Subject: Caged inspection drone for our hire fleet

We hire out inspection gear to sewer, drain and culvert crews. We want a caged inspection quadcopter, flown by hand through goggles, that looks into pipes where nobody should have to crawl. We would take 3,000 a year.

It must measure no more than 500 mm in any direction, so that it flies in a 600 mm pipe, and weigh no more than 1.2 kg. It needs ten minutes in the air on a charge. Hirers will bump it into everything: meeting a wall at 1 m/s, or coming down at 1 m/s, must leave nothing bent. The air is damp and dirty, and culverts can have a strong draught to fly against.

The pilot must be able to tilt the camera from 45 degrees down to 50 degrees up. With the camera level, no part of the drone may stand within 10 degrees of the middle of the picture. It must carry its own light, hold its place where there is no satellite signal, and log where each flight began. It has to work with our goggles and hand controllers on 2.4 and 5.8 GHz. Recordings come off by a USB-C socket and a microSD card, both reached from outside.

Crews change the battery and propellers on site without tools, and a propeller must not fit where it doesn't belong. At our depots a bent cage must be exchanged with hand tools, without opening the aircraft.

The maker we have in mind is a plastics moulder with a small metal shop and an electronics line. They can't make carbon-fibre parts, and their moulds can't draw a core along a slanting hollow.

# The design

## What a bump at 1 m/s means

I allow 950 g: 795 g of aircraft and 155 g of cage. At 1 m/s that is 0.48 J. If cage and arms give 8.6 mm like a spring, the peak force against a wall is 2 x 0.475 / 0.0086 = 110 N. A landing on the cage's foot is stiffer. I take 45 N on each of four supports, 180 N in all, which corresponds to 5.3 mm of give. In flight each rotor carries 2.3 N in the hover and 10.4 N at full thrust. As drawn the cage is nearer 225 g, with about 170 g in ribs and rings alone, so the whole comes to about 1.02 kg. That raises these blows by some 4% and the hover thrust by 7%.

## A cage that stays put

A cage that turns freely round the aircraft would roll along walls, but its bars would wander through the picture. The brief wants the middle clear, so the cage is fixed and has a window for the camera. In front, the rings run straight across at the equator and 92 and 153 mm above and below it, and the two front ribs stand 86 mm each side of the middle.

Larger propellers would hover on less power. With 178 mm propellers and the same gaps to body, neighbour and cage, the cage would be about 540 mm wide. I choose 135 mm propellers on motors 145 mm apart fore and aft and 198 mm across. Their tips stay some 20 mm inside the cage's 211 mm radius.

Battery, deck and arm chords lean 30 degrees nose-up. When the aircraft pitches forward to make way against a draught, they lie level in the stream.

## Ribs, rings and what holds them

Carbon is ruled out. Glass-filled nylon is about twelve times softer than aluminium, so for the same stiffness moulded hoops would be 1.9 times as thick each way: bars of 8.4 x 4.2 mm in the picture, at about 1.7 times the weight. The cage is therefore aluminium 7075-T6: ten ribs cut from 2.28 mm sheet, 4.5 mm deep, and five bent tube rings of 2.5 mm, with 3.5 mm at the equator. The equator's slot would leave only 2.55 mm of rib, so each rib swells by 2 mm behind it. Fifty moulded joints bond ribs and rings together, and all but the four at the stays also snap over their rib. The three roof joints have strut sockets at odd angles, and are printed in resin.

Stays from the fuselage's flanks would be 179 mm long. At 45 N, a 5 x 0.6 mm tube would see 45 x 179 / 8.18 = 985 MPa, and the metal yields at about 503 MPa. From the motors the ring is only 88.3 mm away. Each stay sits in a glass-filled nylon shoe, screwed to a plate under the motor. The tube then sees 45 x 50.3 / 8.18 = 277 MPa at the shoe's mouth, and the plate 45 x 74.1 / 17.9 = 186 MPa at the motor's edge. An uneven landing with 70 N on one stay would bring the tube to 430 MPa, and the shoe's neck to an estimated 95 MPa, against about 110 for this nylon.

## Arms without a long core

A one-piece hollow arm needs a core drawn along its slanting span, which these moulds can't do. Each arm is two shells of glass-filled nylon with 1.4 mm walls, tongued, screwed and bonded. A landing load stresses the hollow span most where it meets the motor pod: 45 N x 86 mm on a section of about 177 mm³ gives 22 MPa, which this nylon bears easily. The rear root may be worse: 45 N x 142 mm bears on two 4 mm lugs and a 2.4 mm plate. Lugs and root screws have still to be worked out.

## Rotors

Full thrust takes 0.12 N m. At 1,750 rpm a volt a motor gives 5.5 mN m an ampere, so that is 22 A, against 25 A for the winding and 30 A for each half bridge. The hover needs about 0.03 N m, and the motor is rated for 0.04. The power board holds the pack under 60 A, so the four rotors can't all reach full thrust at once.

The bell and base are turned and milled aluminium, and the shaft is ground steel in two 3 x 7 x 3 bearings. Thrust passes from the bell to the shaft's shoulder, and through clip and shim to the lower bearing's inner ring.

The moulded propellers are pushed down against a spring to 0.6 mm below their locked height, and twisted under hooks. The hooks of the two hands differ in radius and arc, so neither takes the other's propeller.

## Camera, eyes and lights

A small gimbal motor drives the camera directly. The 11.3 g camera has its centre about 7.5 mm ahead of the axis, which with the housing's snout asks for about 0.9 mN m, before the wires' drag; the motor is rated for 5. It is commanded from -50 to +58 degrees, and pegs stop it at -65 and +70. The yoke hangs on four soft silicone dampers, because the rotors shake at about 210 Hz in the hover. Ledges in the nose catch it after 1 mm in a hard landing.

Stereo cameras look ahead and down, with an infrared range sensor beneath, to hold position without satellites. A satellite receiver under the canopy finds where a flight begins. Four white lamps in the brow take 250 mA at about 11 V. Lamps and light strips on the arms and a green beacon show the aircraft to the crew.

## Fuselage, boards and cooling

One moulded frame of glass-filled nylon carries everything. Covers of PC-ABS and polycarbonate, 1.3 mm thick, close round it. The power board lies between the rear arms under a finned aluminium plate. The main board lies ahead of it, under a die-cast heat sink and a 30 mm fan. Cameras, tilt motor, fan, sensor modules, bearings and cells are bought.

## Battery and wires

Ideal hover power for these discs is about 77 W. Allowing a third for overall efficiency gives about 230 W, and I take 235 W. Six cells of 2,000 mAh hold 44.4 Wh, or 11.3 minutes at 950 g. The pack slides in from behind on ledges, and a latch clicks on each side. Its plug is pulled by hand to cut all power.

Pack leads are AWG14, and phase wires AWG20 through the hollow arms. Four aerials serve both bands: two in the front legs and two in the rear pods, with coaxial leads to the main board.

## Building and mending

Motors are built first, then the arms with their wiring. Rear arms, boards and heat sink go on the open frame, then the front arms and camera. Hull, side covers, nose, top cover and canopy close it. The cage is bonded on a jig. The aircraft passes its base ring tilted, and eight M2 screws hold it to the four shoes. Propellers and battery come last. Changing a cage reverses only these last steps.

## Check against the brief

- Size: met, 438 mm at the widest, over the joints.
- Mass: met, at about 1.02 kg with the cage as drawn.
- Ten minutes: to be tested. At 1.02 kg the power rises to about 261 W and the pack is empty after 10.2 minutes, with no reserve. Any charge kept for landing takes it under ten, so it needs larger cells or a lighter cage.
- Wall and landing at 1 m/s: to be tested. For a blow on a rib I estimate 440 MPa in the equator ring at 1.02 kg, so it would take a set from about 1.1 m/s. Between the side ribs a flat wall meets the ring itself; that stress must be worked out before release, and may ask for a thicker ring.
- Camera tilt: met, 50 degrees down and 58 up.
- Clear picture: met in the hover. The nearest bar lies 21.5 mm below the lens's axis and 89 mm ahead, or 13.6 degrees down. Bars do cross the outer picture, and its middle when the camera tilts. In fast flight, pitched 30 degrees with the camera held level, it is missed: the bar 92 mm up stands about 7 degrees from the middle, and must move up. It is also missed when the nose rises more than about 3 degrees, as in braking: the equator's front bar then comes within 10 degrees, and must run lower.
- Own light: fitted; its reach is to be tested.
- Holding place without satellites: to be tested.
- Start of flight logged: the receiver is fitted; the log is to be tested.
- Radio: aerials for both bands are fitted; work with the goggles and controllers, and reach inside a pipe, are to be tested.
- USB-C and microSD: met, behind a soft cover in the canopy's left flank.
- Battery and propellers without tools, no mix-up: met by the latches and hooks. The hand reaches the propellers through openings about 88 mm high, which is to be tried with gloves.
- Cage exchange: met, eight screws and a 1.5 mm key. A bonded cage is changed whole, not mended.
- Damp and dirt: to be tested. Motors, fan inlets and vents are open, so this is no aircraft for falling water. The boards need a protective coating, which isn't in the model yet.
- Draught: to be tested.
- 3,000 a year: to be tested. It suits moulded parts; the bonding jig is the slow step.

design.py (build123d, millimetres) builds the pieces and their assembly, and ends with product, the parts list, where each made piece names the folder of its shop programs. Part 1 of 4:

FILE: design.py
"""Caged inspection quadcopter: a first-person-view aircraft fixed in a globe of ribs and rods. Nose toward +x."""
import functools
import itertools
import math

from build123d import *


CAGE_R, CAGE_FOOT, APEX_Z = 211, 157, 209
RING_Z = (-153, -92, 0, 92, 153)
ROD_D, EQUATOR_D, TUBE_WALL = 2.5, 3.5, 0.6
GLUE, BOND = 0.1, 0.2  # play of a glued seat in the aircraft, and in the cage
RIB_W, RIB_T, RAFTER_W = 4.5, 2.28, 4
RIB_BREAK, BARB_LAND = 0.25, (2, 6)  # the ribs' cut edges are broken, but for a land under each joint's barbs (its middle from the ring, its length)
SWELL, SWELL_LAND, SWELL_REACH = 2, 5, 26  # behind the equator's slot a rib keeps its whole depth
SPLICE_Y, SLEEVE_L, SLEEVE_WALL = 35, 120, 0.6  # a bonded sleeve closes each ring and doubles its front bar
MERIDIAN = 54  # four ribs stand in line with the motors
FRONT_CUT, FRONT_BAR, FRONT_RIB_Y = 43, 94, 86  # the rings run straight across the camera's window
REAR_CUT, REAR_BAR, REAR_RIB_Y = 9, 46, 39
JOINT_L, JOINT_WALL, JOINT_H, JOINT_CHEEK, JOINT_BARB = 12, 1, 6, 1.6, 0.3
RAFTER_NODE_Y, STRUT_START, STRUT_SOCKET, STRUT_OVER = 72, (10, 4.5), 6.5, 6  # struts start further out at the apex
STRUT_LANDS = {"Front ridge strut": (0, 1, 65), "Rear ridge strut": (0, -1, 21), "Front roof strut": (1, 1, 75), "Rear roof strut": (1, -1, 29)}
FOOT_D, FOOT_L, FOOT_JAW, FOOT_DROP = 4.6, 7, 5.5, 3.6
STAY_D, STAY_WALL, STAY_Z, STAY_FROM, STAY_SHORT = 5, 0.6, 0.5, 28, 3
STAY_SOCKET, STAY_SOCKET_D, STAY_SADDLE = 10, 8.6, 22
MOUNT_T, MOUNT_TAB, MOUNT_TAB_W = RIB_T, 26, 16  # each stay hangs on a plate of the ribs' sheet, under its motor's four screws
SHOE_FROM, SHOE_T, SHOE_SCREWS = 15.4, 3, [(20.7, y) for y in (4.6, -4.6)]
SHOE_RIB, SHOE_RIB_W, SHOE_RIB_SLOPE = 8.5, 3, 20  # the rib carries the stay's moment from the socket to the screws
NUT_FLATS, NUT_H, NUT_BOSS = 4, 1.6, 6.4  # ISO 4032 M2 nuts lie in pockets, so that the cage comes off as often as need be

# Aircraft
MOTOR_X, MOTOR_Y, FRONT_POD_Z, REAR_POD_Z = 72.5, 99, -5.5, -0.5
LEAN = 30  # battery, deck and arm chords point nose-up, and lie level in fast flight
WALL, DRAFT, SHUT_OFF = 1.3, 1, 3.2  # steel that shuts on steel leans further than the walls
COVE = WALL / 2  # radius of the inside corners between walls
TAB_L, TAB_W, TAB_T = 1, 3, 1.2  # a tab inside a cover's edge takes the gate, whose scar so stays out of the seam
PILOT_D, CLEAR_D, WELL_D, BOSS_D, PAD_D = 1.6, 2.2, 4.2, 4.4, 5.6  # for 2 mm thread-forming screws

# Fuselage, in the leaning frame: x along the deck, z square to it
DECK_LOW, DECK_TOP, TAIL, WAIST, NOSE_SEAM, SIDE_SEAM, HULL_TAIL = 12.5, 14, -58, -9, 48, 6, -36
HULL_ROWS = [(14, 77, 52, 32), (-10, 71, 47, 31.5), (-35, 63, 42, 30.6), (-60, 50, 36, 29), (-86, 32, 30, 26)]  # height, nose, its length, half width
CHIN_Z, CHIN_R = -28, 34  # under the nose the seam is an arc that crosses the wall squarely, placed from the cage's middle
FULLNESS, BILGE_R, FLOOR_Z, FLOOR_SLOPE = 3, 7, -27.5, 18
CROWN_ROWS = [(-62, 21.5, 5.5), (-50, 23, 5.3), (-38, 25, 4.8), (-26, 26.8, 4), (-14, 28.8, 3.3), (-2, 30.8, 2.9), (11, 32.4, 2.7)]  # place, height, fullness
CROWN_H, CROWN_N = 33, 2.6
BAY_TOP, SKIRT_Y, BAY_MOUTH, BAY_FRONT = 26, 22.7, 24.9, 18
SKIRT = [(-57, 13), (-57, 5), (-46, 5), (-46, -8), (-25, -8), (12, -49), (20, -55), (33, -55), (44, -44), (44, -28), (54.5, -23), (54.5, -16), (47, -14), (47, 1), (55, 3), (55, 13)]
HULL_SCREWS, SIDE_SCREWS = [(-23, 5), (1, 5), (-3, -28)], [(13, -6), (40, 5), (38, -16)]
NOSE_SCREWS, CANOPY_SCREWS = [(52, 6.5), (51, -18)], [(-4, 18), (38, 18)]
SPAR_Z, SPAR_T, SPAR_POST, SPAR_ARCH = (-54.5, -21), 1.3, (19.8, 3.2), (8, -41)  # the cross wall between the front arms
ROOT_SEAT, ROOT_SEAT_T, COAX_HOLE = (16, 11), 1.5, (33.5, -39.5, 7)
DECK_WINDOW, WIRE_HOLE = (21, 42.5, 21.5), (-16, 27)
LEDGES, LEDGE_L, LEDGE_H, LEDGE_RAMP, RAIL_Y, RAIL_Z, RAIL_H = (-52, -36.5, -21.3, 3), 8, 2.3, 1.7, 22.5, 7.5, 1.2
GRILLE_AT, GRILLE_CELL, GRILLE_PITCH = (55, 26), 3.4, 4.8
PORT_X, PORT_L, PORT_TOP, PORT_LIP = 17, 33, 26, 0.4
PORT_Y, PORT_WALL, TETHER_AT, TETHER_D, TETHER_L = (29.3, 33.2), 1.2, (-2.4, 23.6), 1.6, 8
HEAD_AT, HEAD_L, HEAD_H, HEAD_BOARD_T, HEAD_DOME = (57, 55.3), 32, 10.4, 1, (21, 5.2)  # the headlamp in the canopy's brow, placed from the cage's middle
HEAD_BACK, HEAD_FOOT_X, HEAD_SCREW, HEAD_THREAD, HEAD_BORE = 68, 70.6, 13, 5.6, 5.5
COVER_SCREW, BEACON_X, BEACON_D, BEACON_Z = (-53.5, 25.5), -27, 8, 41.5
GUARDS, GUARD_R, GUARD_D, GUARD_LEG, GUARD_Z = [(-35, 7.5), (-26.5, -7.5)], 4, 1.6, 17, 36.5
BELLY_X, BELLY_L, BELLY_W, BELLY_H, BELLY_SCREW, BELLY_BOSS = 46, 34, 32, 5.5, 11, 5.2
EYE_X, EYE_Y, EYE_Z, EYE_D, EYE_L, EYE_SCREW = 65.5, 13, -10, 6, 8, 6
DOWN_EYES = [(-11, 0, 6), (11, 0, 6), (0, 4, 4.5), (0, -4, 4.5)]  # two cameras, range sensor, lamp

# Arms, about the middle of the motor's seat
ROOT_Y, FRONT_ROOT, REAR_ROOT = 31.5, (26, -40), (-38, 26)
ROOT_CHORD, TIP_CHORD, ARM_FULL, ARM_WALL, ROOT_END = 34, 23, 0.41, 1.4, 28.6
FRONT_TIP, REAR_TIP = (0, -8.5), (-1, -10.5)
POD_R, POD_H, POD_TOP, POD_EDGE = 14, 19.5, 2.8, 3  # the top bears the stay's moment, and keeps the motor's screws short of the winding
LUG_X, LUG_Y, LUG_Z, LUG_T, LUG_R, LUG_RIB = (-27, -46), 25.2, 18.9, 4, 3.4, 14
HEEL_X, HEEL_Y, HEEL_T, HEEL_HOLE, LUG_FOOT = (-46, -24), 15, 2.4, (-35, 25.2, 4.6), 10  # a rear arm's heel lies on the deck's cross ribs
SHELL_SCREW, POD_SCREW_Y, SHELL_SPIGOT, TONGUE = (-4.3, 47), 7.8, 0.8, (1.1, 2, 1)  # what locates and clamps an arm's shells
FLANGE_A, FLANGE_B, FLANGE_FLAT, FLANGE_T, FLANGE_SCREW = 18.6, 14.5, 16.5, 2.9, 11
LEG_ROWS = [(-12, 3.8, 19, 7), (-53, 5.5, 10, 4.2)]  # height, place, length, thickness
STRIP_L, STRIP_W, STRIP_T, STRIP_Y = 36, 3, 2, -36
LAMP_AT, LAMP_TILT, LAMP_L, LAMP_W, LENS_L, LENS_W = (-21, -10), 17, 14.4, 10, 10.6, 5.6
LIGHT_BOARD, LIGHT_BAR, AERIAL_L, LENS_FLANGE = (11, 6.6, 0.8), (30, 1, 2), 20, 0.6

# Motors, about the middle of the base's underside inside
BASE_D, BASE_T, SPIGOT_D, SPIGOT_H, TUBE_D, SHOULDER_D = 28.3, 3, 10, 3.3, 9, 10.4  # the spigot reaches through the stay plate into the pod
STACK_D, STACK_Z, STACK_H, TEETH = 23, 4.6, 6, 12
BEARING, BALL_D, SEAT_PRESS = (3, 7, 3), 1, 0.006  # 683 bearings in N7 seats
BASE_BORE, BOLT_R, VENT_R, VENT_W, BASE_VENT, BELL_VENT = 6, 8, 9.5, 4.8, 28, 40
BELL_D, RING_BORE, RING_LOW, BELL_LOW, BELL_TOP, BELL_EDGE = 28, 25.7, 3.6, 12.2, 14.6, 1
BELL_STEP, HUB_D, HUB_NOSE_D, HUB_LOW = 13.2, 7, 4.2, 11
MAGNETS, MAGNET_T, MAGNET_H, MAGNET_ARC, COMB_BORE, COMB_TOOTH, COMB_FLAT = 14, 1.1, 7, 21, 23.6, 2.5, 0.5
SHAFT_D, SHAFT_HEAD_D, SHAFT_PRESS, SHAFT_LOW, SHAFT_TOP, GROOVE_D, GROOVE_W = 3, 3.5, 0.02, -5.8, 26, 2.3, 0.7
JOURNAL_D = SHAFT_D - 0.005  # 3 g6: the shaft slides into its bearings by hand
SHIM_D, SHIM_T = 4.2, 0.5  # the shim keeps the clip off the bearing's outer ring, and is picked for 0.1 of end float
GROOVE_Z = -SPIGOT_H - SHIM_T - GROOVE_W
SEAT_D, SEAT_T, SEAT_SCREW_R, SEAT_SINK = 20.5, 2.5, 6, 1.6  # the ISO 4762 M1.6 heads lie flush, since the hub is pushed down over them
HOOK_IN, HOOK_OUT, HOOK_T, LOCK_TURN, LOCK_DIP, LOCK_PLAY = 4.4, 5.8, 1.4, 55, 0.6, 2  # turn and play in degrees
HOOKS = {"CCW": (7.2, 40), "CW": (8, 30)}  # radius and arc of the lips: neither hand's hooks pass the other's hub
MARK_R, MARK_D = 9, 1.2  # the clockwise seat and hub have two dimples each
PROP_Z, PROP_HUB_D, PROP_HUB_H, PROP_FLOOR, PROP_PITCH, SPRING_ROOM = 18, 22, 8, 1.7, 71, 4.6
PROP_RIM, BLADE_BLEND, BLADE_SWELL = 2.8, 0.8, (0.5, 0.2)  # the hub's rim bears the blades' pull; their first two rows swell on both faces
BLADE_ROWS = [(9, 7, 2, 0), (14, 10, 1.7, 0), (22, 14, 1.5, 0), (32, 16, 1.4, -0.3), (43, 15, 1.3, -0.8), (54, 12.5, 1.2, -1.6), (62, 9, 1.15, -2.6), (67.3, 4, 1.1, -3.6)]  # radius, width, thickness, sweep
SPRING_D, SPRING_WIRE, SPRING_FREE = 5.2, 0.5, 8.5

# Camera, about its tilt axis
TILT_X, TILT_Z, TILT_RANGE, TILT_COMMANDED = 56, 24, (-65, 70), (-50, 58)
CAMERA_R, CAMERA_HALF, LENS_D, LENS_TIP, SNOUT_TIP = 12.5, 14, 12.6, 23, 20
TILT_MOTOR_D, TILT_FLOOR, TILT_SCREW, IDLER = 15.5, 8.2, 4, (6, 13, 5)
CHEEK_Y, CHEEK_T, CHEEK_R, YOKE_Z, YOKE_T, YOKE_X = 14.6, 1.8, 6.5, 14.2, 1.5, (-14.5, 4.7)
DAMPERS, DAMPER_NECK, DAMPER_HEAD, IDLER_BORE, IDLER_HEAD = [(x, y) for x in (-11.5, 1.5) for y in (-8, 8)], 3, 4.8, 3.6, (8, 1.2)
DAMPER_BORE, DAMPER_COLLAR, DAMPER_COVE, DAMPER_TIP = 1.4, (4.6, 0.6), 0.5, (2.8, 1.3)
CHEEK_HEEL, STOP_R, STOP_D = (-5.5, -3), 10, 2  # two pegs on the barrel meet the right cheek's edges
CATCH_AT, CATCH_D, CATCH_Y, CATCH_GAP = (1.5, 10), 3.2, 21, 1  # in a hard landing the yoke's pegs come down on ledges in the nose

# Boards and cooling, in the leaning frame
POWER_X, POWER_Y, POWER_Z, POWER_T, POWER_SCREWS = (-53, -11.5), 21.5, 22, 1.6, [(x, y) for x in (-50, -14.5) for y in (-18.5, 18.5)]
PHASE_X, PHASE_PITCH, PHASE_Y, BRIDGE_Y, BRIDGE = -21, 4.5, 19.3, 12.5, (4, 5)
HALF_BRIDGES = [(PHASE_X - k * PHASE_PITCH, s * BRIDGE_Y) for s in (1, -1) for k in range(6)]
SOCKET_X, SOCKET_W, SOCKET_H, SOCKET_PITCH, SOCKET_PIN_X, SOCKET_PIN_D = (-58, -47), 18, 9, 7.2, -49.5, 2.6  # pins at the 7.2 mm pitch of XT60
PLATE_X, PLATE_L, PLATE_W, PLATE_H, PLATE_SCREW, CHIP_H = -32.3, 26, 30, 8, 8.4, 0.9
PAD_T, PAD_GAP, PAD_R, SPACER_D = 1.5, 1.1, 1, 4  # the soft thermal pads are squeezed by 27%
MAIN_X, MAIN_Y, MAIN_TAB, MAIN_Z, MAIN_T, MAIN_SCREWS = (-7.5, 48.5), 22.5, 30.6, 19, 1.2, [(x, y) for x in (-4, 45.5) for y in (-19, 19)]
SOC_AT, SOC_W, AERIAL_SOCKETS = (14, -5), 10, [(31.5, 14), (31.5, -14), (-4.3, -11.5), (-4.3, 11.5)]
SINK_X, SINK_Y, SINK_Z, SINK_T, FIN_H = (0, 57.5), 15.5, 23.4, 1.5, 5.5
FAN_X, FAN_W, FAN_H, FAN_SCREWS = 42.5, 30, 9, [(-12, -12), (12, 12)]
GPS_X, GPS_Y, GPS_Z, GPS_T, GPS_SCREWS, PATCH_W = (0.5, 26.5), 16, 34.5, 1, [(4, 13), (23, 13), (23, -13)], 20

# Battery, in the leaning frame
PACK_X, PACK_SEAM, PACK_Y, PACK_Z, PACK_R, PACK_WALL = (-63.5, 17.5), -55, 20.2, (-42, 12.2), 5, 1.1
LATCH_Z, LATCH_H, LATCH_Y, LATCH_T, LATCH_CATCH, LATCH_TIP, LATCH_BARB = -1, 8, 22.6, 1.6, -42.5, -39.5, 1.15
CELL_T, CELL_L, CUSHION, CUSHION_R = 5.6, 74, (62, 40, 2.5), 3  # a foam cushion on each side leaves the stack 9% to swell
PACK_PANEL = [(0, -21, 7), *[(y, -12, 1.6) for y in (-6, -2, 2, 6)]]  # the pack's power button and charge lights
LEAD_X, LEAD_Y, CAP_TOP, CAP_TONGUE, FOOT_Y = -60.3, 15.6, 21, 0.6, 10.5
PLUG_GRIP = 9

UP = (Align.CENTER, Align.CENTER, Align.MIN)
SIDES = (1, -1)
CUT = Mode.SUBTRACT


def sin(a):
    return math.sin(math.radians(a))


def cos(a):
    return math.cos(math.radians(a))


def tan(a):
    return math.tan(math.radians(a))


CRAFT = Pos(0, 0, CAGE_FOOT)
LEANING = Rot(0, -LEAN, 0)
BODY = CRAFT * LEANING
FLOOR = LEANING.inverse() * Pos(0, 0, FLOOR_Z) * Rot(0, FLOOR_SLOPE, 0)
BELLY = FLOOR * Pos(BELLY_X, 0, 0)
YOKE = LEANING.inverse() * Pos(TILT_X, 0, TILT_Z) * LEANING
HEADLAMP = LEANING.inverse() * Plane((HEAD_AT[0], 0, HEAD_AT[1]), x_dir=(0, 1, 0), z_dir=(1, 0, 0)).location
LAMP = Pos(LAMP_AT[0], 0, LAMP_AT[1]) * Rot(0, -90 - LAMP_TILT, 0)


def spot(frame, *p):
    return (frame * Pos(*p)).position


def way(frame, *v):
    return spot(frame, *v) - frame.position


def peg(a, b, d, draft=0.0):
    """A round feature from a to b, d across at a, that narrows toward b by its draft."""
    a, b = Vector(a), Vector(b)
    length, plane = (b - a).length, Plane(a, z_dir=b - a)
    return Solid.make_cone(d / 2, d / 2 - length * tan(draft), length, plane) if draft else Solid.make_cylinder(d / 2, length, plane)


def block(x, y, z):
    """A box between two values of each of x, y and z."""
    return Solid.make_box(*(abs(b - a) for a, b in (x, y, z)), Plane((min(x), min(y), min(z))))


def side_plane(y):
    """A sketch plane at y with the piece's x and z as its axes; it faces -y."""
    return Plane.XZ.offset(-y)


def turned(points):
    """A solid of revolution about z through (radius, height) points."""
    with BuildPart() as part:
        with BuildSketch(Plane.XZ):
            with BuildLine():
                Polyline(*points, close=True)
            make_face()
        revolve(axis=Axis.Z)
    return part.part


def sector(inner, outer, middle, arc):
    """A sketch of part of a ring, arc degrees wide about the direction middle."""
    with BuildSketch() as sketch:
        Circle(outer)
        Circle(inner, mode=CUT)
        Polygon((0, 0), *[(3 * outer * cos(middle + k * arc / 2), 3 * outer * sin(middle + k * arc / 2)) for k in (-1, 0, 1)], align=None, mode=Mode.INTERSECT)
    return sketch.sketch


def inside_corners(shape):
    """The edges along which two walls meet in a sharp hollow."""
    walls = {}
    for face in shape.faces():
        for edge in face.edges().filter_by(lambda e: e.length > 3 * WALL):
            walls.setdefault(edge, []).append(face.normal_at(edge @ 0.5))
    return ShapeList(edge for edge, normals in walls.items() if normals[0].cross(normals[-1]).dot(edge % 0.5) < -sin(45))


def other_hand(shape):
    with BuildPart() as part:
        add(shape)
        mirror(about=Plane.XZ, mode=Mode.REPLACE)
    return part.part


# ---------------------------------------------------------------- cage

def ring_radius(z):
    return math.sqrt(CAGE_R ** 2 - z ** 2)


def ring_corners(z):
    """Radius and turn of the front and rear corner, by which a ring's round sides run into its straight bars."""
    corners = []
    for cut, bar in ((FRONT_CUT, FRONT_BAR), (REAR_CUT, REAR_BAR)):
        centre = (bar ** 2 - cut ** 2) / (2 * cut)
        corners.append((ring_radius(z) - cut - centre, math.degrees(math.atan2(bar, centre))))
    return corners


def ring_path(z):
    """Straights (length, 0) and bends (radius, turn) of a ring; its ends butt in the front bar's sleeve, where the bar bends least."""
    front, rear = ring_corners(z)
    side = (ring_radius(z), 180 - front[1] - rear[1])
    return [(FRONT_BAR - SPLICE_Y - GLUE, 0), front, side, rear, (2 * REAR_BAR, 0), rear, side, front, (FRONT_BAR + SPLICE_Y - GLUE, 0)]


def ring_start(z):
    return (ring_radius(z) - FRONT_CUT, SPLICE_Y + GLUE, 0)


def ring(z, d):
    with BuildPart() as part:
        with BuildLine() as path:
            at, heading = Vector(ring_start(z)), Vector(0, 1, 0)
            for size, turn in ring_path(z):
                leg = JernArc(at, heading, size, turn) if turn else Line(at, at + heading * size)
                at, heading = leg @ 1, leg % 1
        with BuildSketch(Plane(ring_start(z), x_dir=(1, 0, 0), z_dir=(0, 1, 0))):
            Circle(d / 2)
            Circle(d / 2 - TUBE_WALL, mode=CUT)
        sweep(path=path.wire())
    return part.part


def make_end_ring():
    return ring(RING_Z[4], ROD_D)


def make_middle_ring():
    return ring(RING_Z[3], ROD_D)


def make_equator_ring():
    return ring(0, EQUATOR_D)


def sleeve(rod):
    return make_plain_ring(rod + BOND, rod + BOND + 2 * SLEEVE_WALL, SLEEVE_L)


def make_ring_sleeve():
    return sleeve(ROD_D)


def make_equator_sleeve():
    return sleeve(EQUATOR_D)


EAVE = Vector(ring_radius(RING_Z[4]), RING_Z[4] + 4.2)  # where a rafter leaves its rib
RAFTER_SLOPE = math.degrees(math.atan2(APEX_Z - EAVE.Y, EAVE.X))


def rib_outline(rafter):
    with BuildSketch() as sketch:
        Circle(CAGE_R + RIB_W)
        swell = [(math.sqrt((CAGE_R + RIB_W) ** 2 - SWELL_REACH ** 2) - GLUE, SWELL_REACH), (CAGE_R + RIB_W + SWELL, SWELL_LAND)]
        Polygon(*[(x, -s * z) for s in SIDES for x, z in swell[::s]], align=None)
        Circle(CAGE_R, mode=CUT)
        Rectangle(2 * CAGE_R, 2 * CAGE_FOOT, align=(Align.MIN, Align.CENTER), mode=Mode.INTERSECT)
        if rafter:
            half = RAFTER_W / 2 / cos(RAFTER_SLOPE)
            Polygon((EAVE.X, EAVE.Y - half), (EAVE.X + 2, EAVE.Y - half), (EAVE.X, EAVE.Y + half), (GLUE, APEX_Z + half), (GLUE, APEX_Z - half), align=None)
        for z in RING_Z:
            d = (ROD_D if z else EQUATOR_D) + 2 * BOND
            with Locations((ring_radius(z) - 6, z)):
                SlotCenterToCenter(12, d, mode=CUT)
        with Locations(*[(ring_radius(RING_Z[0]) - 7, s * CAGE_FOOT) for s in ((-1,) if rafter else SIDES)]):
            Rectangle(10, 10, mode=CUT)
    return sketch.sketch


def make_rib():
    with BuildPart() as part:
        extrude(rib_outline(False), RIB_T, dir=(0, 0, 1))
    return part.part


def make_gable_rib():
    with BuildPart() as part:
        extrude(rib_outline(True), RIB_T, dir=(0, 0, 1))
    return part.part


def ring_saddle(d):
    """The trough that is bonded over a ring from inside the cage: z points outward, and the ring runs along y."""
    outer = (d + BOND) / 2 + JOINT_WALL
    with BuildPart() as part:
        with BuildSketch(Plane.XZ):
            Circle(outer)
            Rectangle(2 * outer, outer, align=(Align.CENTER, Align.MIN), mode=CUT)
            Rectangle(2 * outer, d / 2, align=(Align.CENTER, Align.MIN))
        extrude(amount=JOINT_L / 2, both=True)
    return part.part


def ring_way(d):
    with BuildPart() as part:
        with BuildSketch(Plane.XZ):
            Circle((d + BOND) / 2)
            Polygon(*[(s * ((d + BOND) / 2 + z * tan(0.6)), z) for s in SIDES for z in (0, 10)[::s]], align=None)
        extrude(amount=JOINT_L, both=True)
    return part.part


def crossing_joint(d, depth):
    """Two prongs snap over the rib's back: they hold the crossing while its glue cures, and take a blow on the ring."""
    end, half = (d + BOND) / 2 + JOINT_WALL + JOINT_H / 4, (RIB_T + BOND) / 2
    back, barb = depth + GLUE / 2, RIB_T / 2 - JOINT_BARB
    with BuildPart() as part:
        add(ring_saddle(d))
        add(block((-end, end), (-half - JOINT_WALL, half + JOINT_WALL), (-JOINT_WALL - 0.2, JOINT_CHEEK)))
        add(block((-end, end), (-half, half), (-GLUE, depth)), mode=CUT)
        with BuildSketch(Plane.YZ):
            Polygon((half, JOINT_CHEEK), (half + JOINT_WALL, JOINT_CHEEK), (half + 0.7, back + 1.2), (half, back + 1.2), (barb, back + 0.3), (barb, back), (half, back), align=None)
            mirror(about=Plane.YZ)
        extrude(amount=end)
        add(ring_way(d), mode=CUT)
    return part.part


def make_crossing_joint():
    return crossing_joint(ROD_D, RIB_W)


def make_equator_joint():
    return crossing_joint(EQUATOR_D, RIB_W + SWELL)


def roof_node(on_rafter, side):
    y = RAFTER_NODE_Y * on_rafter
    return Vector(0, side * y, APEX_Z - y * tan(RAFTER_SLOPE))


def strut_line(name, side):
    """A strut's plane at its node (z along it, x away from the top ring that it passes over) and its reach from there."""
    on_rafter, end, y = STRUT_LANDS[name]
    node = roof_node(on_rafter, side)
    land = Vector(end * (ring_radius(RING_Z[4]) - (FRONT_CUT if end > 0 else REAR_CUT)), side * y, RING_Z[4])
    over = Vector(0, 0, 1)
    for _ in range(3):
        along = land + over * FOOT_DROP - node
        over = along.cross(Vector(0, end, 0)).normalized()
    return Plane(node, x_dir=over, z_dir=along), round(along.length + STRUT_OVER - 1)


def strut(name):
    with BuildPart() as part:
        with BuildSketch():
            Circle(ROD_D / 2)
            Circle(ROD_D / 2 - TUBE_WALL, mode=CUT)
        extrude(amount=strut_line(name, 1)[1] - STRUT_START[STRUT_LANDS[name][0]])
    return part.part


def make_front_ridge_strut():
    return strut("Front ridge strut")


def make_rear_ridge_strut():
    return strut("Rear ridge strut")


def make_front_roof_strut():
    return strut("Front roof strut")


def make_rear_roof_strut():
    return strut("Rear roof strut")


def make_strut_foot():
    """A sleeve on the strut's end whose jaw hooks the top ring."""
    jaw = FOOT_DROP + (ROD_D + BOND) / 2 + JOINT_WALL + 0.2
    with BuildPart() as part:
        with BuildSketch():
            Circle(FOOT_D / 2 + 0.1)
            Rectangle(jaw, FOOT_D + 0.2, align=(Align.MAX, Align.CENTER))
        extrude(amount=-FOOT_L, taper=DRAFT)
        Cylinder((ROD_D + BOND) / 2, 3 * FOOT_L, mode=CUT)
        with BuildSketch(Plane.XZ):
            with Locations((-FOOT_DROP, -FOOT_L)):
                Trapezoid(ROD_D + BOND, FOOT_JAW, 89.4, align=(Align.CENTER, Align.MIN))
        extrude(amount=FOOT_D, both=True, mode=CUT)
    return part.part


def roof_joint(on_rafter):
    """A saddle on the gable, with a socket for each strut."""
    start = STRUT_START[on_rafter]
    ways = [strut_line(name, side)[0].z_dir for name, land in STRUT_LANDS.items() if land[0] == on_rafter for side in ((1,) if on_rafter else SIDES)]
    top, reach = RAFTER_W / 2 / cos(RAFTER_SLOPE) + GLUE / 2, 4.5 if on_rafter else 8
    crest = [(y, top - (y if on_rafter else abs(y)) * tan(RAFTER_SLOPE)) for y in (reach, 0, -reach)]
    with BuildPart() as part:
        with BuildSketch(Plane.YZ):
            Polygon(*[(y, z + 1.4) for y, z in crest], *[(y, z - RAFTER_W - 1) for y, z in crest[::-1]], align=None)
        extrude(amount=RIB_T / 2 + 1.5, both=True)
        for along in ways:
            add(peg(along * 1.5, along * (start + STRUT_SOCKET), FOOT_D))
        for along in ways:
            add(peg(along * start, along * (start + 2 * STRUT_SOCKET), ROD_D + BOND), mode=CUT)
        with BuildSketch(Plane.YZ):
            Polygon(*crest, (-reach, -12), (reach, -12), align=None)
        extrude(amount=(RIB_T + BOND) / 2, both=True, mode=CUT)
    return part.part


def make_apex_joint():
    return roof_joint(0)


def make_left_rafter_joint():
    return roof_joint(1)


def make_right_rafter_joint():
    return other_hand(roof_joint(1))


STAY_RUN = Vector(CAGE_R * cos(MERIDIAN) - MOTOR_X, CAGE_R * sin(MERIDIAN) - MOTOR_Y)
STAY_TURN = math.degrees(math.atan2(STAY_RUN.Y, STAY_RUN.X))
STAY_L = round(STAY_RUN.length - STAY_FROM - STAY_SHORT - 0.05, 1)
SHOE_AXIS = STAY_Z - MOUNT_T


def make_stay():
    with BuildPart() as part:
        Cylinder(STAY_D / 2, STAY_L, align=UP)
        Cylinder(STAY_D / 2 - STAY_WALL, STAY_L, align=UP, mode=CUT)
    return part.part


def stay_plate_outline():
    """As it lies on the front left pod; the other three are turned or turned over."""
    with BuildSketch() as sketch:
        Circle(BASE_D / 2)
        with BuildSketch(mode=Mode.PRIVATE) as tab:
            Polygon((0, 1 - BASE_D / 2), (MOUNT_TAB, -MOUNT_TAB_W / 2), (MOUNT_TAB, MOUNT_TAB_W / 2), (0, BASE_D / 2 - 1), align=None)
            fillet(tab.vertices().group_by(Axis.X)[-1], 2)
            with Locations(*SHOE_SCREWS):
                Circle(CLEAR_D / 2 + 0.1, mode=CUT)
        add(tab.sketch, rotation=STAY_TURN)
        add(motor_seat_holes(), mode=CUT)
    return sketch.sketch


def make_stay_plate():
    with BuildPart() as part:
        extrude(stay_plate_outline(), MOUNT_T, dir=(0, 0, 1))
    return part.part


def make_stay_shoe():
    """The stay's inner socket, whose sole is screwed to the plate's tab; x runs along the stay from the motor's axis."""
    start, mouth = MOUNT_TAB + 0.3, STAY_FROM + STAY_SOCKET
    plan_view = [(SHOE_FROM, MOUNT_TAB_W / 2), (start, MOUNT_TAB_W / 2), (mouth - 2, STAY_D / 2)]
    with BuildPart() as part:
        with BuildSketch():
            Polygon(*[(x, -s * y) for s in SIDES for x, y in plan_view[::s]], align=None)
        extrude(amount=SHOE_T, taper=DRAFT)
        with BuildSketch():
            with Locations(((SHOE_FROM + mouth) / 2, 0)):
                SlotOverall(mouth - SHOE_FROM - 1, SHOE_RIB_W)
        extrude(amount=SHOE_RIB, taper=DRAFT)
        split(bisect_by=Plane((start, 0, SHOE_RIB), z_dir=(sin(SHOE_RIB_SLOPE), 0, cos(SHOE_RIB_SLOPE))), keep=Keep.BOTTOM)
        with BuildSketch(Plane.XY.offset(SHOE_T)):
            SlotCenterPoint((SHOE_SCREWS[0][0], 0), SHOE_SCREWS[0], NUT_BOSS)
            with Locations(*SHOE_SCREWS):
                RegularPolygon(NUT_FLATS / 2 + 0.03, 6, major_radius=False, mode=CUT)
        extrude(amount=NUT_H)
        with BuildSketch(Plane.YZ.offset(start)):  # the socket's flanks run up to the sole, so that they leave no undercut
            with Locations((0, SHOE_AXIS)):
                Circle(STAY_SOCKET_D / 2)
            Polygon(*[(s * (STAY_SOCKET_D / 2 + (z - SHOE_AXIS) * tan(DRAFT)), z) for s in SIDES for z in (SHOE_AXIS, 0)[::s]], align=None)
        extrude(amount=mouth - start)
        add([peg((x, y, 0), (x, y, SHOE_T), CLEAR_D) for x, y in SHOE_SCREWS], mode=CUT)
        add(peg((STAY_FROM, 0, SHOE_AXIS), (mouth, 0, SHOE_AXIS), STAY_D + BOND, -0.5), mode=CUT)
    return part.part


def stay_joint(drop):
    """An equator joint whose long cheeks hand the stay's moment to the rib; the stay's socket lies drop below the ring."""
    half, mouth = (RIB_T + BOND) / 2, -STAY_SHORT - STAY_SOCKET
    with BuildPart() as rib:
        with BuildSketch(Plane.YZ):
            Polygon(*[(s * (half + z * tan(0.6)), z) for s in SIDES for z in (-1, RIB_W)[::s]], align=None)
        extrude(amount=STAY_SADDLE, both=True)
        add(peg((0, -JOINT_L, -CAGE_R), (0, JOINT_L, -CAGE_R), 2 * (CAGE_R - GLUE)).rotate(Axis((0, 0, -CAGE_R), (0, 1, 0)), 45), mode=CUT)
    with BuildPart() as part:
        for z, x, length, thick in ((-1.5, 0, STAY_SADDLE - 1, 2.4), (mouth + 2, drop, STAY_D + 2, 2)):
            with BuildSketch(Plane.XY.offset(z)):
                with Locations((x, 0)):
                    Rectangle(length, thick)
        loft()
        for reach in (RIB_W - 0.5, -2):
            with BuildSketch():
                Rectangle(STAY_SADDLE, 2 * (half + 1.4))
            extrude(amount=reach, taper=DRAFT)
        add([ring_saddle(EQUATOR_D), peg((drop, 0, 0), (drop, 0, mouth), STAY_SOCKET_D, 0.6)])
        add([peg((drop, 0, -STAY_SHORT), (drop, 0, mouth), STAY_D + BOND, -0.5), ring_way(EQUATOR_D), rib.part], mode=CUT)
    return part.part


def make_front_stay_joint():
    return stay_joint(-FRONT_POD_Z - STAY_Z)


def make_rear_stay_joint():
    return stay_joint(-REAR_POD_Z - STAY_Z)


# ---------------------------------------------------------------- fuselage

def arch(half, high, fullness, count=14):
    """Points (across, up) of half a superellipse."""
    turns = [180 * k / count for k in range(count + 1)]
    sizes = [(abs(cos(t)) ** fullness + abs(sin(t)) ** fullness) ** (-1 / fullness) for t in turns]
    return [(half * r * cos(t), high * r * abs(round(sin(t), 9))) for r, t in zip(sizes, turns)]


def plan(nose, length, half, tail):
    """The fuselage seen square to the deck: straight flanks and a full, round nose."""
    with BuildSketch() as sketch:
        with BuildLine():
            Spline(*[(nose - length + x, -y) for y, x in arch(half, length, FULLNESS)], tangents=((1, 0), (-1, 0)))
            Polyline((nose - length, half), (tail, half), (tail, -half), (nose - length, -half))
        make_face()
    return sketch.sketch


@functools.cache
def hull_body(inset=0.0):
    """The skin under the deck, or what lies inset within it."""
    with BuildPart() as part:
        for k, (z, nose, length, half) in enumerate(HULL_ROWS):
            with BuildSketch(Plane.XY.offset(z)):
                add(plan(nose - inset * (1 + 0.05 * k), length - inset, half - inset, TAIL - 20))
        loft()
        floor = Plane(FLOOR).offset(inset)
        split(bisect_by=floor)
        bilge = [e for e in part.edges() if abs(floor.to_local_coords(e @ 0.5).Z) < 0.01 and (e @ 0.5).Z < DECK_LOW]
        fillet(bilge, BILGE_R - inset)
    return part.part


@functools.cache
def crown_body(inset=0.0):
    """The skin over the deck, from which canopy and top cover are cut."""
    _, nose, length, half = HULL_ROWS[0]
    rows = [(x, half - inset, high - inset, n) for x, high, n in CROWN_ROWS]
    for f in (0, 0.22, 0.42, 0.59, 0.73, 0.84, 0.92, 0.968, 0.992):
        rows.append((nose - length + f * (length - inset), (half - inset) * (1 - f ** FULLNESS) ** (1 / FULLNESS), (CROWN_H - inset) * math.sqrt(1 - f * f), CROWN_N))
    sections = []
    for x, across, high, n in rows:
        points = [Vector(x, y, DECK_TOP - inset / 4 + z) for y, z in arch(across, high + inset / 4, n)]
        ends = [Vector(0, -0.03, s) * (points[1] - points[0]).length for s in SIDES]
        sections.append(Face(Wire([Edge.make_spline(points, ends, parameters=list(range(len(points))), scale=False), Edge.make_line(points[-1], points[0])])))
    with BuildPart() as part:
        loft(sections)
    return part.part


@functools.cache
def flank(x, z, inset=0.0):
    """Half the fuselage's width at a place."""
    body = crown_body(inset) if z > DECK_TOP else hull_body(inset)
    return max(p.Y for p, _ in body.find_intersection_points(Axis((x, 0, z), (0, 1, 0))))


def seat_y(x, z):
    """The flat on which a flank screw's head bears."""
    return round(max(flank(x - 2.5, z), flank(x, z)) + 0.3, 1)


def flank_screws(places, frame=Location()):
    """Raised seats and their holes, on both flanks."""
    at = lambda x, y, z: spot(frame, x, y, z)
    seats = [peg(at(x, s * seat_y(x, z), z), at(x, s * (seat_y(x, z) - 3), z), PAD_D - 0.6, -5) for x, z in places for s in SIDES]
    holes = [peg(at(x, s * 20, z), at(x, s * 40, z), CLEAR_D) for x, z in places for s in SIDES]
    return seats, holes


def rear_root_gaps(play=0.15):
    """The rear arms' roots, as frame and top cover close round them."""
    pod = LEANING.inverse() * Pos(-MOTOR_X, MOTOR_Y, REAR_POD_Z)
    left = wing(False, ROOT_END - 0.1, ROOT_Y + 3, -play).moved(pod)
    return [left, left.mirror(Plane.XZ)]


def flange_screws():
    return [(FRONT_ROOT[0], FRONT_ROOT[1] + s * FLANGE_SCREW) for s in SIDES]


def deck_bosses():
    """(x, y, top) of each boss on the deck."""
    return ([(x, y, POWER_Z) for x, y in POWER_SCREWS] + [(x, y, MAIN_Z) for x, y in MAIN_SCREWS]
            + [(x, s * LUG_Y, LUG_Z) for x in LUG_X for s in SIDES] + [(COVER_SCREW[0], s * COVER_SCREW[1], BAY_TOP) for s in SIDES])


def skirt_y(z):
    """The inside of the battery bay."""
    return SKIRT_Y + (DECK_LOW - z) * tan(0.6)


def root_seat():
    """The rim on which a front arm's flange bears, open toward the deck's wire hole."""
    with BuildPart() as part:
        for s, mode in ((1, Mode.ADD), (-1, CUT)):
            for y in (SKIRT_Y + 1.2, ROOT_END):
                with BuildSketch(side_plane(y)):
                    with Locations(FRONT_ROOT):
                        Ellipse(*[r + s * (ROOT_SEAT_T / 2 + (ROOT_END - y) * tan(DRAFT)) for r in ROOT_SEAT])
            loft(mode=mode)
        with BuildSketch(side_plane(ROOT_END)):
            with Locations((FRONT_ROOT[0] - 2, FRONT_ROOT[1] + 1.5)):
                Rectangle(20, 20, align=(Align.MAX, Align.MIN))
        extrude(amount=6, taper=DRAFT, mode=CUT)
    return part.part


def spar_window():
    """The opening over the spar, through which the chin's wires rise."""
    with BuildPart() as part:
        with BuildSketch(Plane.XY.offset(DECK_LOW)):
            with Locations((FRONT_ROOT[0], 0)):
                Rectangle(8, 2 * DECK_WINDOW[2])
        extrude(amount=SPAR_Z[1] - DECK_LOW, taper=SHUT_OFF)
    return part.part


def ledge_ways():
    """The tapered ways through the deck, down which the mould reaches the battery's left ledges."""
    with BuildPart() as part:
        with BuildSketch(Plane.XY.offset(DECK_LOW)) as mouths:
            with Locations(*[(x, SKIRT_Y - 0.5) for x in LEDGES]):
                Rectangle(LEDGE_L + 0.4, 2.8)
        extrude(mouths.sketch, RAIL_Z - 0.1 - LEDGE_H - DECK_LOW, taper=SHUT_OFF)
        extrude(mouths.sketch, DECK_TOP + COVE - DECK_LOW)
    return part.part


def front_spar():
    """A cross wall in line with both front arms' screws, between two posts that run up to the deck."""
    (x, _), (post_y, post_t), (arch_r, arch_top) = FRONT_ROOT, SPAR_POST, SPAR_ARCH
    with BuildPart() as part:
        with BuildSketch(Plane.XY.offset(SPAR_Z[0])):
            with Locations((x, 0)):
                Rectangle(SPAR_T, 2 * post_y + 1)
                with GridLocations(0, 2 * post_y + 6, 1, 2):
                    Rectangle(post_t, 6)
        extrude(amount=DECK_LOW - SPAR_Z[0], taper=-0.55)
        add(block((x - 5, x + 5), (-SKIRT_Y - 1, SKIRT_Y + 1), (SPAR_Z[0], DECK_LOW)), mode=Mode.INTERSECT)
        add(spar_window(), mode=CUT)
        with BuildSketch(Plane.YZ.offset(x)) as arch_way:
            with Locations((0, arch_top)):
                Trapezoid(4 * arch_r, 2 * arch_r, 60, align=(Align.CENTER, Align.MAX))
            fillet(arch_way.vertices().group_by(Axis.Y)[-1], 4)
        extrude(amount=4, both=True, mode=CUT)
    return part.part


def bay_wall():
    """The left wall of the battery bay."""
    with BuildPart() as part:
        with BuildSketch(Plane.YZ):
            Polygon((skirt_y(-60), -60), (skirt_y(-60) + WALL, -60), (skirt_y(14) + WALL, 14), (skirt_y(14), 14), align=None)
        extrude(amount=80, both=True)
        with BuildSketch(Plane.XZ):
            Polygon(*SKIRT, align=None)
            with Locations(COAX_HOLE[:2]):
                Circle(COAX_HOLE[2] / 2, mode=CUT)
            with Locations(*HULL_SCREWS, *SIDE_SCREWS, *NOSE_SCREWS):  # the covers' pilot holes go right through
                Circle(PILOT_D / 2, mode=CUT)
            with Locations((LATCH_CATCH - 0.03, LATCH_Z)):
                Rectangle(6, LATCH_H + 0.6, align=(Align.MIN, Align.CENTER), mode=CUT)
        extrude(amount=-40, mode=Mode.INTERSECT)
        split(bisect_by=Plane.XY.offset(DECK_LOW), keep=Keep.BOTTOM)
    return part.part


def frame_side():
    """That wall with the battery's ledges, and the bosses that covers and front arm are screwed to."""
    with BuildPart() as part:
        add([bay_wall(), root_seat()])
        fillet(inside_corners(part.part).filter_by(GeomType.LINE, reverse=True), COVE)
        for x, z in HULL_SCREWS + SIDE_SCREWS + NOSE_SCREWS:
            add(peg((x, skirt_y(z) + 0.6, z), (x, 32, z), BOSS_D + 0.2, DRAFT) & hull_body(WALL + 0.03))
        for x, z in flange_screws():
            add(peg((x, skirt_y(z) + 0.6, z), (x, ROOT_END, z), BOSS_D + 1, DRAFT))
        with BuildSketch(side_plane(SKIRT_Y + 0.6)):  # the rear arms' bosses go on under the deck
            with Locations(*[(x, LUG_FOOT) for x in LUG_X]):
                Rectangle(BOSS_D, DECK_TOP - LUG_FOOT - 0.5, align=(Align.CENTER, Align.MIN))
        extrude(amount=SKIRT_Y + 0.6 - LUG_Y - BOSS_D / 2, taper=DRAFT)
        for x, z in HULL_SCREWS + SIDE_SCREWS + NOSE_SCREWS:
            add(peg((x, 20, z), (x, 35, z), PILOT_D), mode=CUT)
        with BuildPart():  # ledges for the battery's rails, each with a ramp
            with BuildSketch(side_plane(SKIRT_Y + 0.6)):
                with Locations(*[(x - LEDGE_L / 2, RAIL_Z - 0.1) for x in LEDGES]):
                    Polygon((0, -LEDGE_H), (LEDGE_L, -LEDGE_H), (LEDGE_L, 0), (LEDGE_L / 2, 0), (0, -LEDGE_RAMP), align=None)
            extrude(amount=SKIRT_Y - PACK_Y - 0.2)
            add(ledge_ways(), mode=Mode.INTERSECT)
        for x, z in CANOPY_SCREWS:
            with BuildPart(mode=Mode.PRIVATE) as post:
                with BuildSketch(Plane.XY.offset(DECK_TOP - 0.2)):
                    with Locations((x, 28.5)):
                        Rectangle(BOSS_D, 6.4)
                extrude(amount=z + 2.4 - DECK_TOP, taper=DRAFT)
                add(crown_body(WALL + 0.03), mode=Mode.INTERSECT)
                add(peg((x, 20, z), (x, 35, z), PILOT_D), mode=CUT)
            add(post.part)
    return part.part


def frame_walls():
    """The deck, with the power bay over it and the battery bay and spar under it."""
    _, nose, length, half = HULL_ROWS[0]
    with BuildPart() as part:
        with BuildSketch(Plane.XY.offset(DECK_LOW)) as deck:
            add(plan(nose, length, half, TAIL))
            fillet(deck.vertices().group_by(Axis.X)[0], 2)
            with Locations((YOKE.position.X + YOKE_X[1] + 0.5, 0)):
                Rectangle(20, 2 * CHEEK_Y - 8, align=(Align.MIN, Align.CENTER), mode=CUT)
            with Locations((HEAD_FOOT_X + 3, 0)):
                Rectangle(20, HEAD_L + 0.4, align=(Align.MIN, Align.CENTER), mode=CUT)
            with Locations(*[(HEAD_FOOT_X, s * HEAD_SCREW) for s in SIDES]):
                Circle(CLEAR_D / 2, mode=CUT)
            with Locations((DECK_WINDOW[0], 0)):
                RectangleRounded(DECK_WINDOW[1] - DECK_WINDOW[0], 2 * DECK_WINDOW[2], 2, align=(Align.MIN, Align.CENTER), mode=CUT)
            with Locations(*[(YOKE.position.X + x, y) for x, y in DAMPERS]):
                Circle(DAMPER_NECK / 2, mode=CUT)
        extrude(amount=DECK_TOP - DECK_LOW)
        # the battery's front stop
        with BuildSketch(Plane.XZ):
            Polygon((BAY_FRONT - 0.3, DECK_LOW), (BAY_FRONT, -18), (BAY_FRONT + 1, -18), (BAY_FRONT + 1.3, DECK_LOW), align=None)
        extrude(amount=SKIRT_Y + 0.8, both=True)
        add([bay_wall(), bay_wall().mirror(Plane.XZ), front_spar()])
        fillet(inside_corners(part.part), COVE)
        # walls of the power bay; the front one is the bulkhead
        with BuildPart(mode=Mode.PRIVATE) as bay:
            with BuildSketch(Plane.XY.offset(DECK_TOP)):
                with Locations(((TAIL + WAIST - 0.2) / 2, 0)):
                    RectangleRounded(WAIST - 0.2 - TAIL, 2 * half, 2)
            extrude(amount=BAY_TOP - DECK_TOP, taper=DRAFT)
            with BuildSketch(Plane.XY.offset(BAY_TOP)):
                with Locations(((TAIL + WAIST - 0.2) / 2, 0)):
                    RectangleRounded(WAIST - TAIL - 3, 2 * half - 2.8, 0.8)
            extrude(amount=DECK_TOP - BAY_TOP, taper=0.6, mode=CUT)
            add(rear_root_gaps(0.04), mode=CUT)
            for x, width, z in ((WAIST, 30, DECK_TOP + 1.5), (TAIL, SOCKET_W + 1, POWER_Z + POWER_T)):
                with BuildSketch(Plane.YZ.offset(x)):
                    with Locations((0, z)):
                        Trapezoid(width, 12, 91.5, align=(Align.CENTER, Align.MIN))
                extrude(amount=3, both=True, mode=CUT)
        add(bay.part)
        with BuildSketch(Plane.XY.offset(DECK_TOP)):  # cross ribs tie the rear arms' bosses to each other and to the wall
            with Locations(*[(x + 0.4, 0) for x in LUG_X]):
                Rectangle(2, 2 * half - 1.6)
        extrude(amount=LUG_Z - DECK_TOP, taper=DRAFT)
        fillet(inside_corners(part.part).filter_by_position(Axis.X, TAIL, WAIST - 1.5), COVE)
        with BuildSketch(Plane.XZ):  # the cove before the bulkhead ends inside the canopy
            corner, leg = Vector(WAIST - 0.2, DECK_TOP), COVE * tan(45 - DRAFT / 2)
            with BuildLine():
                arc = JernArc(corner + (leg, 0), (-1, 0), COVE, DRAFT - 90)
                Polyline(arc @ 1, corner - (COVE, COVE), arc @ 0)
            make_face()
        extrude(amount=half - 2, both=True)
    return part.part


def make_centre_frame():
    with BuildPart() as part:
        add(frame_walls())
        with BuildSketch(Plane.XY.offset(DECK_LOW - COVE)):
            with Locations(*[(WIRE_HOLE[0], s * WIRE_HOLE[1]) for s in SIDES]):
                RectangleRounded(9, 5.6, 2)
        extrude(amount=DECK_TOP - DECK_LOW + COVE, mode=CUT)
        side, ways = frame_side(), ledge_ways() & block((TAIL, BAY_FRONT), (0, SKIRT_Y + GLUE), (0, BAY_TOP))
        add([ways, ways.mirror(Plane.XZ)], mode=CUT)
        add([side, side.mirror(Plane.XZ)])
        add([peg((x, s * (SPAR_POST[0] + 1), z), (x, s * ROOT_END, z), PILOT_D) for x, z in flange_screws() for s in SIDES], mode=CUT)
        add([peg((x, y, top), (x, y, DECK_TOP - 0.2), BOSS_D, -0.6) for x, y, top in deck_bosses()])
        add([peg((TAIL + 1.8, s * COVER_SCREW[1], BAY_TOP), (TAIL + 1.8, s * COVER_SCREW[1], DECK_TOP - 0.2), 2.4, -0.6) for s in SIDES])
        add([peg((x, y, top), (x, y, LUG_FOOT + 1.2 if top == LUG_Z else max(top - 9.5, DECK_TOP - 0.5)), PILOT_D) for x, y, top in deck_bosses()], mode=CUT)
    return part.part


def flange_gap():
    with BuildPart() as part:
        with BuildSketch(Plane.XZ):
            with Locations(FRONT_ROOT):
                Ellipse(FLANGE_B + 0.3, FLANGE_A + 0.2, rotation=90)
                Rectangle(2 * FLANGE_FLAT + 0.6, 60, rotation=-LEAN, mode=Mode.INTERSECT)
        extrude(amount=40, both=True)
    return part.part


def bay_mouth():
    """The battery's way through the hull; the floor's edge is a ramp."""
    low = PACK_Z[0] - 0.5
    with BuildPart() as part:
        with BuildSketch(Plane.XZ):
            Polygon((TAIL, low - 3), (-1, low - 3), (7, low), (BAY_FRONT, low), (BAY_FRONT, 20), (TAIL, 20), align=None)
        extrude(amount=BAY_MOUTH, both=True)
    return part.part

def chin(play=0.0):
    """What the hull keeps under the nose cover's lower edge, in the aircraft's frame."""
    with BuildPart() as part:
        with BuildSketch(Plane.YZ.offset(NOSE_SEAM)):
            with Locations((0, CHIN_Z)):
                Rectangle(60, 40)
            with Locations((0, CHIN_Z + CHIN_R)):
                Circle(CHIN_R - play, mode=CUT)
        extrude(amount=30)
    return part.part


def make_hull(drilled=True):
    """It goes on from below, past the front arms and their finished wiring."""
    seats, holes = flank_screws(HULL_SCREWS)
    with BuildPart() as part:
        add(hull_body())
        add(seats)
        add(block((HULL_TAIL, NOSE_SEAM), (-40, 40), (-100, DECK_LOW)).fuse(chin().moved(LEANING.inverse())), mode=Mode.INTERSECT)
        add(hull_body(WALL), mode=CUT)
        add(holes, mode=CUT)
        for s in SIDES:
            middle, half = spot(BELLY, 0, s * BELLY_SCREW, 3), Vector(0, 0, 10)
            add((peg(middle + half, middle - half, 6.8, -DRAFT) & hull_body(WALL / 2)).split(Plane(BELLY).offset(BELLY_BOSS), Keep.BOTTOM))
        add([bay_mouth(), flange_gap(), block((SIDE_SEAM, 90), (-40, 40), (FRONT_ROOT[1], 20))], mode=CUT)
        if drilled:
            add([peg(spot(BELLY, 0, y, -1), spot(BELLY, 0, y, BELLY_BOSS + 1), d) for y, d in belly_holes()], mode=CUT)
    return part.part


def belly_holes():
    return [(-BELLY_SCREW, PILOT_D), (0, 14), (BELLY_SCREW, PILOT_D)]


@functools.cache
def side_tab():
    x = SIDE_SEAM + 0.1 + TAB_L / 2
    return Vector(x, flank(x, 0, WALL) + 0.2 - TAB_T / 2, 0)


def make_left_side_cover():
    """It closes the flank over the front arm's root."""
    seats, holes = flank_screws(SIDE_SCREWS)
    with BuildPart() as part:
        add(hull_body())
        add(seats)
        add(block((SIDE_SEAM + 0.1, NOSE_SEAM), (0, 40), (FRONT_ROOT[1] + 0.1, DECK_LOW)), mode=Mode.INTERSECT)
        add(hull_body(WALL), mode=CUT)
        add([*holes, flange_gap()], mode=CUT)
        with Locations(side_tab()):
            Box(TAB_L, TAB_T, TAB_W)
    return part.part


def make_right_side_cover():
    return other_hand(make_left_side_cover())


def nose_tab():
    z = CHIN_Z + 0.1 + TAB_L / 2
    inside = max(p.X for p, _ in hull_body(WALL).moved(LEANING).find_intersection_points(Axis((0, 0, z), (1, 0, 0))))
    return Vector(inside + 0.2 - TAB_T / 2, 0, z)


def make_nose_cover():
    """Built in the aircraft's frame, since it leaves its mould straight ahead."""
    seats, holes = flank_screws(NOSE_SCREWS, LEANING)
    with BuildPart() as part:
        add(hull_body().moved(LEANING))
        add(seats)
        add(block((NOSE_SEAM + 0.1, 90), (-40, 40), (-100, DECK_LOW)).moved(LEANING), mode=Mode.INTERSECT)
        add(hull_body(WALL).moved(LEANING), mode=CUT)
        with Locations(nose_tab()):
            Box(TAB_T, TAB_W, TAB_L + 0.2)
        add([*holes, chin(0.1)], mode=CUT)
        for s in SIDES:
            add(peg((EYE_X, s * EYE_SCREW, EYE_Z), (80, s * EYE_SCREW, EYE_Z), BOSS_D - 0.4, -DRAFT) & hull_body(WALL / 2).moved(LEANING))
            add(peg((EYE_X, s * EYE_SCREW, EYE_Z), (EYE_X + 6, s * EYE_SCREW, EYE_Z), PILOT_D), mode=CUT)
        with BuildPart(mode=Mode.PRIVATE) as ledges:
            catch = spot(LEANING * YOKE, CATCH_AT[0], 0, CATCH_AT[1])
            with BuildSketch(Plane.YZ.offset(catch.X - 4)):
                with Locations(*[(s * (CATCH_Y + 5.5), catch.Z - CATCH_D / 2 - CATCH_GAP) for s in SIDES]):
                    Rectangle(16, 1, align=(Align.CENTER, Align.MAX))
            extrude(amount=25, taper=-0.6)
            add(hull_body(WALL / 2).moved(LEANING), mode=Mode.INTERSECT)
        add(ledges.part)
        with BuildSketch(Plane.YZ.offset(40)):
            with Locations((0, TILT_Z - CAMERA_R - 1)):
                RectangleRounded(2 * (CHEEK_Y + CHEEK_T) + 3, 60, 5, align=(Align.CENTER, Align.MIN))
            with Locations((0, TILT_Z - LENS_TIP - 2)):
                RectangleRounded(LENS_D + 4.4, 40, 5, align=(Align.CENTER, Align.MIN))
            with Locations((EYE_Y, EYE_Z), (-EYE_Y, EYE_Z)):
                Circle(EYE_D / 2 + 0.2)
            with Locations((0, EYE_Z - 10)):
                with GridLocations(0, 3.4, 1, 3):
                    SlotOverall(16, 1.6)
        extrude(amount=50, mode=CUT)
    return part.part


def canopy_openings():
    """The fan's air inlets in both temples, seen from the side."""
    with BuildSketch() as sketch:
        with Locations(GRILLE_AT):
            with GridLocations(GRILLE_PITCH, GRILLE_PITCH, 4, 3):
                RectangleRounded(GRILLE_CELL, GRILLE_CELL, 0.6)
    return sketch.sketch


def port_outline(play=0.0):
    with BuildSketch() as sketch:
        with Locations((PORT_X, PORT_TOP - play)):
            RectangleRounded(PORT_L - 2 * play, 30, 2, align=(Align.CENTER, Align.MAX))
    return sketch.sketch


def make_canopy():
    seats, holes = flank_screws(CANOPY_SCREWS)
    with BuildPart() as part:
        add(crown_body())
        add(seats)
        split(bisect_by=Plane.YZ.offset(WAIST))
        add(crown_body(WALL), mode=CUT)
        add(holes, mode=CUT)
        extrude(Plane.XZ * canopy_openings(), 40, both=True, mode=CUT)
        extrude(Plane.XZ * port_outline(), -40, mode=CUT)
        add(peg((TETHER_AT[0], 20, TETHER_AT[1]), (TETHER_AT[0], 40, TETHER_AT[1]), TETHER_D + 0.3), mode=CUT)
        with BuildSketch(Plane.XY.offset(DECK_TOP)):  # the headlamp's notch
            with Locations((HEAD_BACK - 0.1, 0)):
                Rectangle(20, HEAD_L + 0.3, align=(Align.MIN, Align.CENTER))
        extrude(amount=CROWN_H, taper=-0.6, mode=CUT)
    return part.part


def port_pocket(play=0.0):
    """The room in the port cover for the board's edge, the card and the socket's mouth."""
    with BuildPart() as part:
        extrude(side_plane(PORT_Y[1] - PORT_WALL + play) * port_outline(PORT_WALL - play), 12)
    return part.part


def make_port_cover():
    """A soft cap. A bevelled lip at each end springs out behind the canopy's wall; lifted by its tab, it slides out on a buttoned stem and swings aside."""
    (back, face), (x, z) = PORT_Y, TETHER_AT
    skin, inside = face - PORT_WALL, flank(PORT_X - PORT_L / 2, MAIN_Z + 1, WALL) - 0.03
    with BuildPart() as part:
        extrude(side_plane(back) * port_outline(0.05), back - face, taper=-0.6)
        split(bisect_by=Plane.XY.offset(DECK_TOP))
        with BuildSketch(Plane.XY.offset(DECK_TOP)):
            lip = [(PORT_L / 2 - 0.1, back), (PORT_L / 2 + PORT_LIP, inside - 0.3), (PORT_L / 2 - 0.1, inside)]
            Polygon(*[(PORT_X + s * u, y) for s in SIDES for u, y in lip[::s]], align=None)
        extrude(amount=MAIN_Z + 1 - DECK_TOP)
        add(port_pocket(), mode=CUT)
        with BuildSketch(side_plane(face)):  # the stem's ear behind, the tab in front
            SlotCenterPoint((PORT_X, z), (x, z), 4)
        extrude(amount=PORT_WALL)
        add(peg((x, skin, z), (x, skin - TETHER_L, z), TETHER_D))
        add(peg((x, skin - TETHER_L, z), (x, skin - TETHER_L - 1.5, z), TETHER_D + 1, 25))
    return part.part


def head_sink_section():
    """Corners (x, z) of the headlamp's extruded body: it stands on the deck, its front is upright in the hover, and its top is grooved."""
    at = lambda up, ahead: tuple(spot(HEADLAMP, 0, up, ahead))[::2]
    (x, z), top = at(0, 0), HEAD_H / 2
    grooves = [at(top - deep, -1.6 - 3 * k - back) for k in range(3) for back, deep in ((0, 0), (0, 1.4), (1.5, 1.4), (1.5, 0))]
    return [(HEAD_BACK, DECK_TOP), (x - (z - DECK_TOP) * tan(LEAN), DECK_TOP), at(top, 0), *grooves, at(top, (HEAD_BACK - at(top, 0)[0]) / cos(LEAN))]


def head_threads():
    """(mouth, direction) of the M2 holes in the headlamp's body."""
    return [hole for s in SIDES for hole in ((spot(HEADLAMP, s * HEAD_SCREW, 0, 0), way(HEADLAMP, 0, 0, -1)), (Vector(HEAD_FOOT_X, s * HEAD_SCREW, DECK_TOP), Vector(0, 0, 1)))]


def make_headlamp_body():
    with BuildPart() as part:
        with BuildSketch(Plane.XZ):
            Polygon(*head_sink_section(), align=None)
        extrude(amount=HEAD_L / 2, both=True)
        add([peg(mouth, mouth + along * HEAD_THREAD, 2) for mouth, along in head_threads()], mode=CUT)
        add(peg(HEADLAMP.position, spot(HEADLAMP, 0, 0, -15), HEAD_BORE), mode=CUT)
    return part.part


def make_headlamp_board():
    return bare_board((-HEAD_L / 2, HEAD_L / 2), HEAD_H / 2, HEAD_BOARD_T, [(s * HEAD_SCREW, 0) for s in SIDES])


def head_dome(inset=0.0):
    with BuildPart() as part:
        with BuildSketch():
            RectangleRounded(HEAD_DOME[0] - 2 * inset, HEAD_H - 0.2 - 2 * inset, 3.2 - inset)
        extrude(amount=HEAD_DOME[1] - inset, taper=3)
        fillet(part.edges().group_by(Axis.Z)[-1], 2.6 - inset)
    return part.part


def make_headlamp_lens():
    with BuildPart() as part:
        add([bare_board((-HEAD_L / 2, HEAD_L / 2), HEAD_H / 2, WALL, [(s * HEAD_SCREW, 0) for s in SIDES]), head_dome()])
        add(head_dome(1), mode=CUT)
    return part.part


def cover_wells():
    """(x, y, floor) of the top cover's screw wells; the front pair also holds the arms' front lugs."""
    return [(x, s * y, z) for x, y, z in ((*COVER_SCREW, BAY_TOP), (LUG_X[0], LUG_Y, LUG_Z + LUG_T)) for s in SIDES]


def cover_tail(inset=0.0):
    return Plane((TAIL + 0.2 + inset, 0, BAY_TOP), z_dir=(cos(2), 0, -sin(2)))


def socket_gap():
    with BuildPart() as part:
        with BuildSketch(Plane.YZ.offset(TAIL)):
            with Locations((0, POWER_Z + POWER_T + SOCKET_H + 0.2)):
                Trapezoid(SOCKET_W + 1.6, 10, 90 - SHUT_OFF, align=(Align.CENTER, Align.MAX))
        extrude(amount=3, both=True)
    return part.part
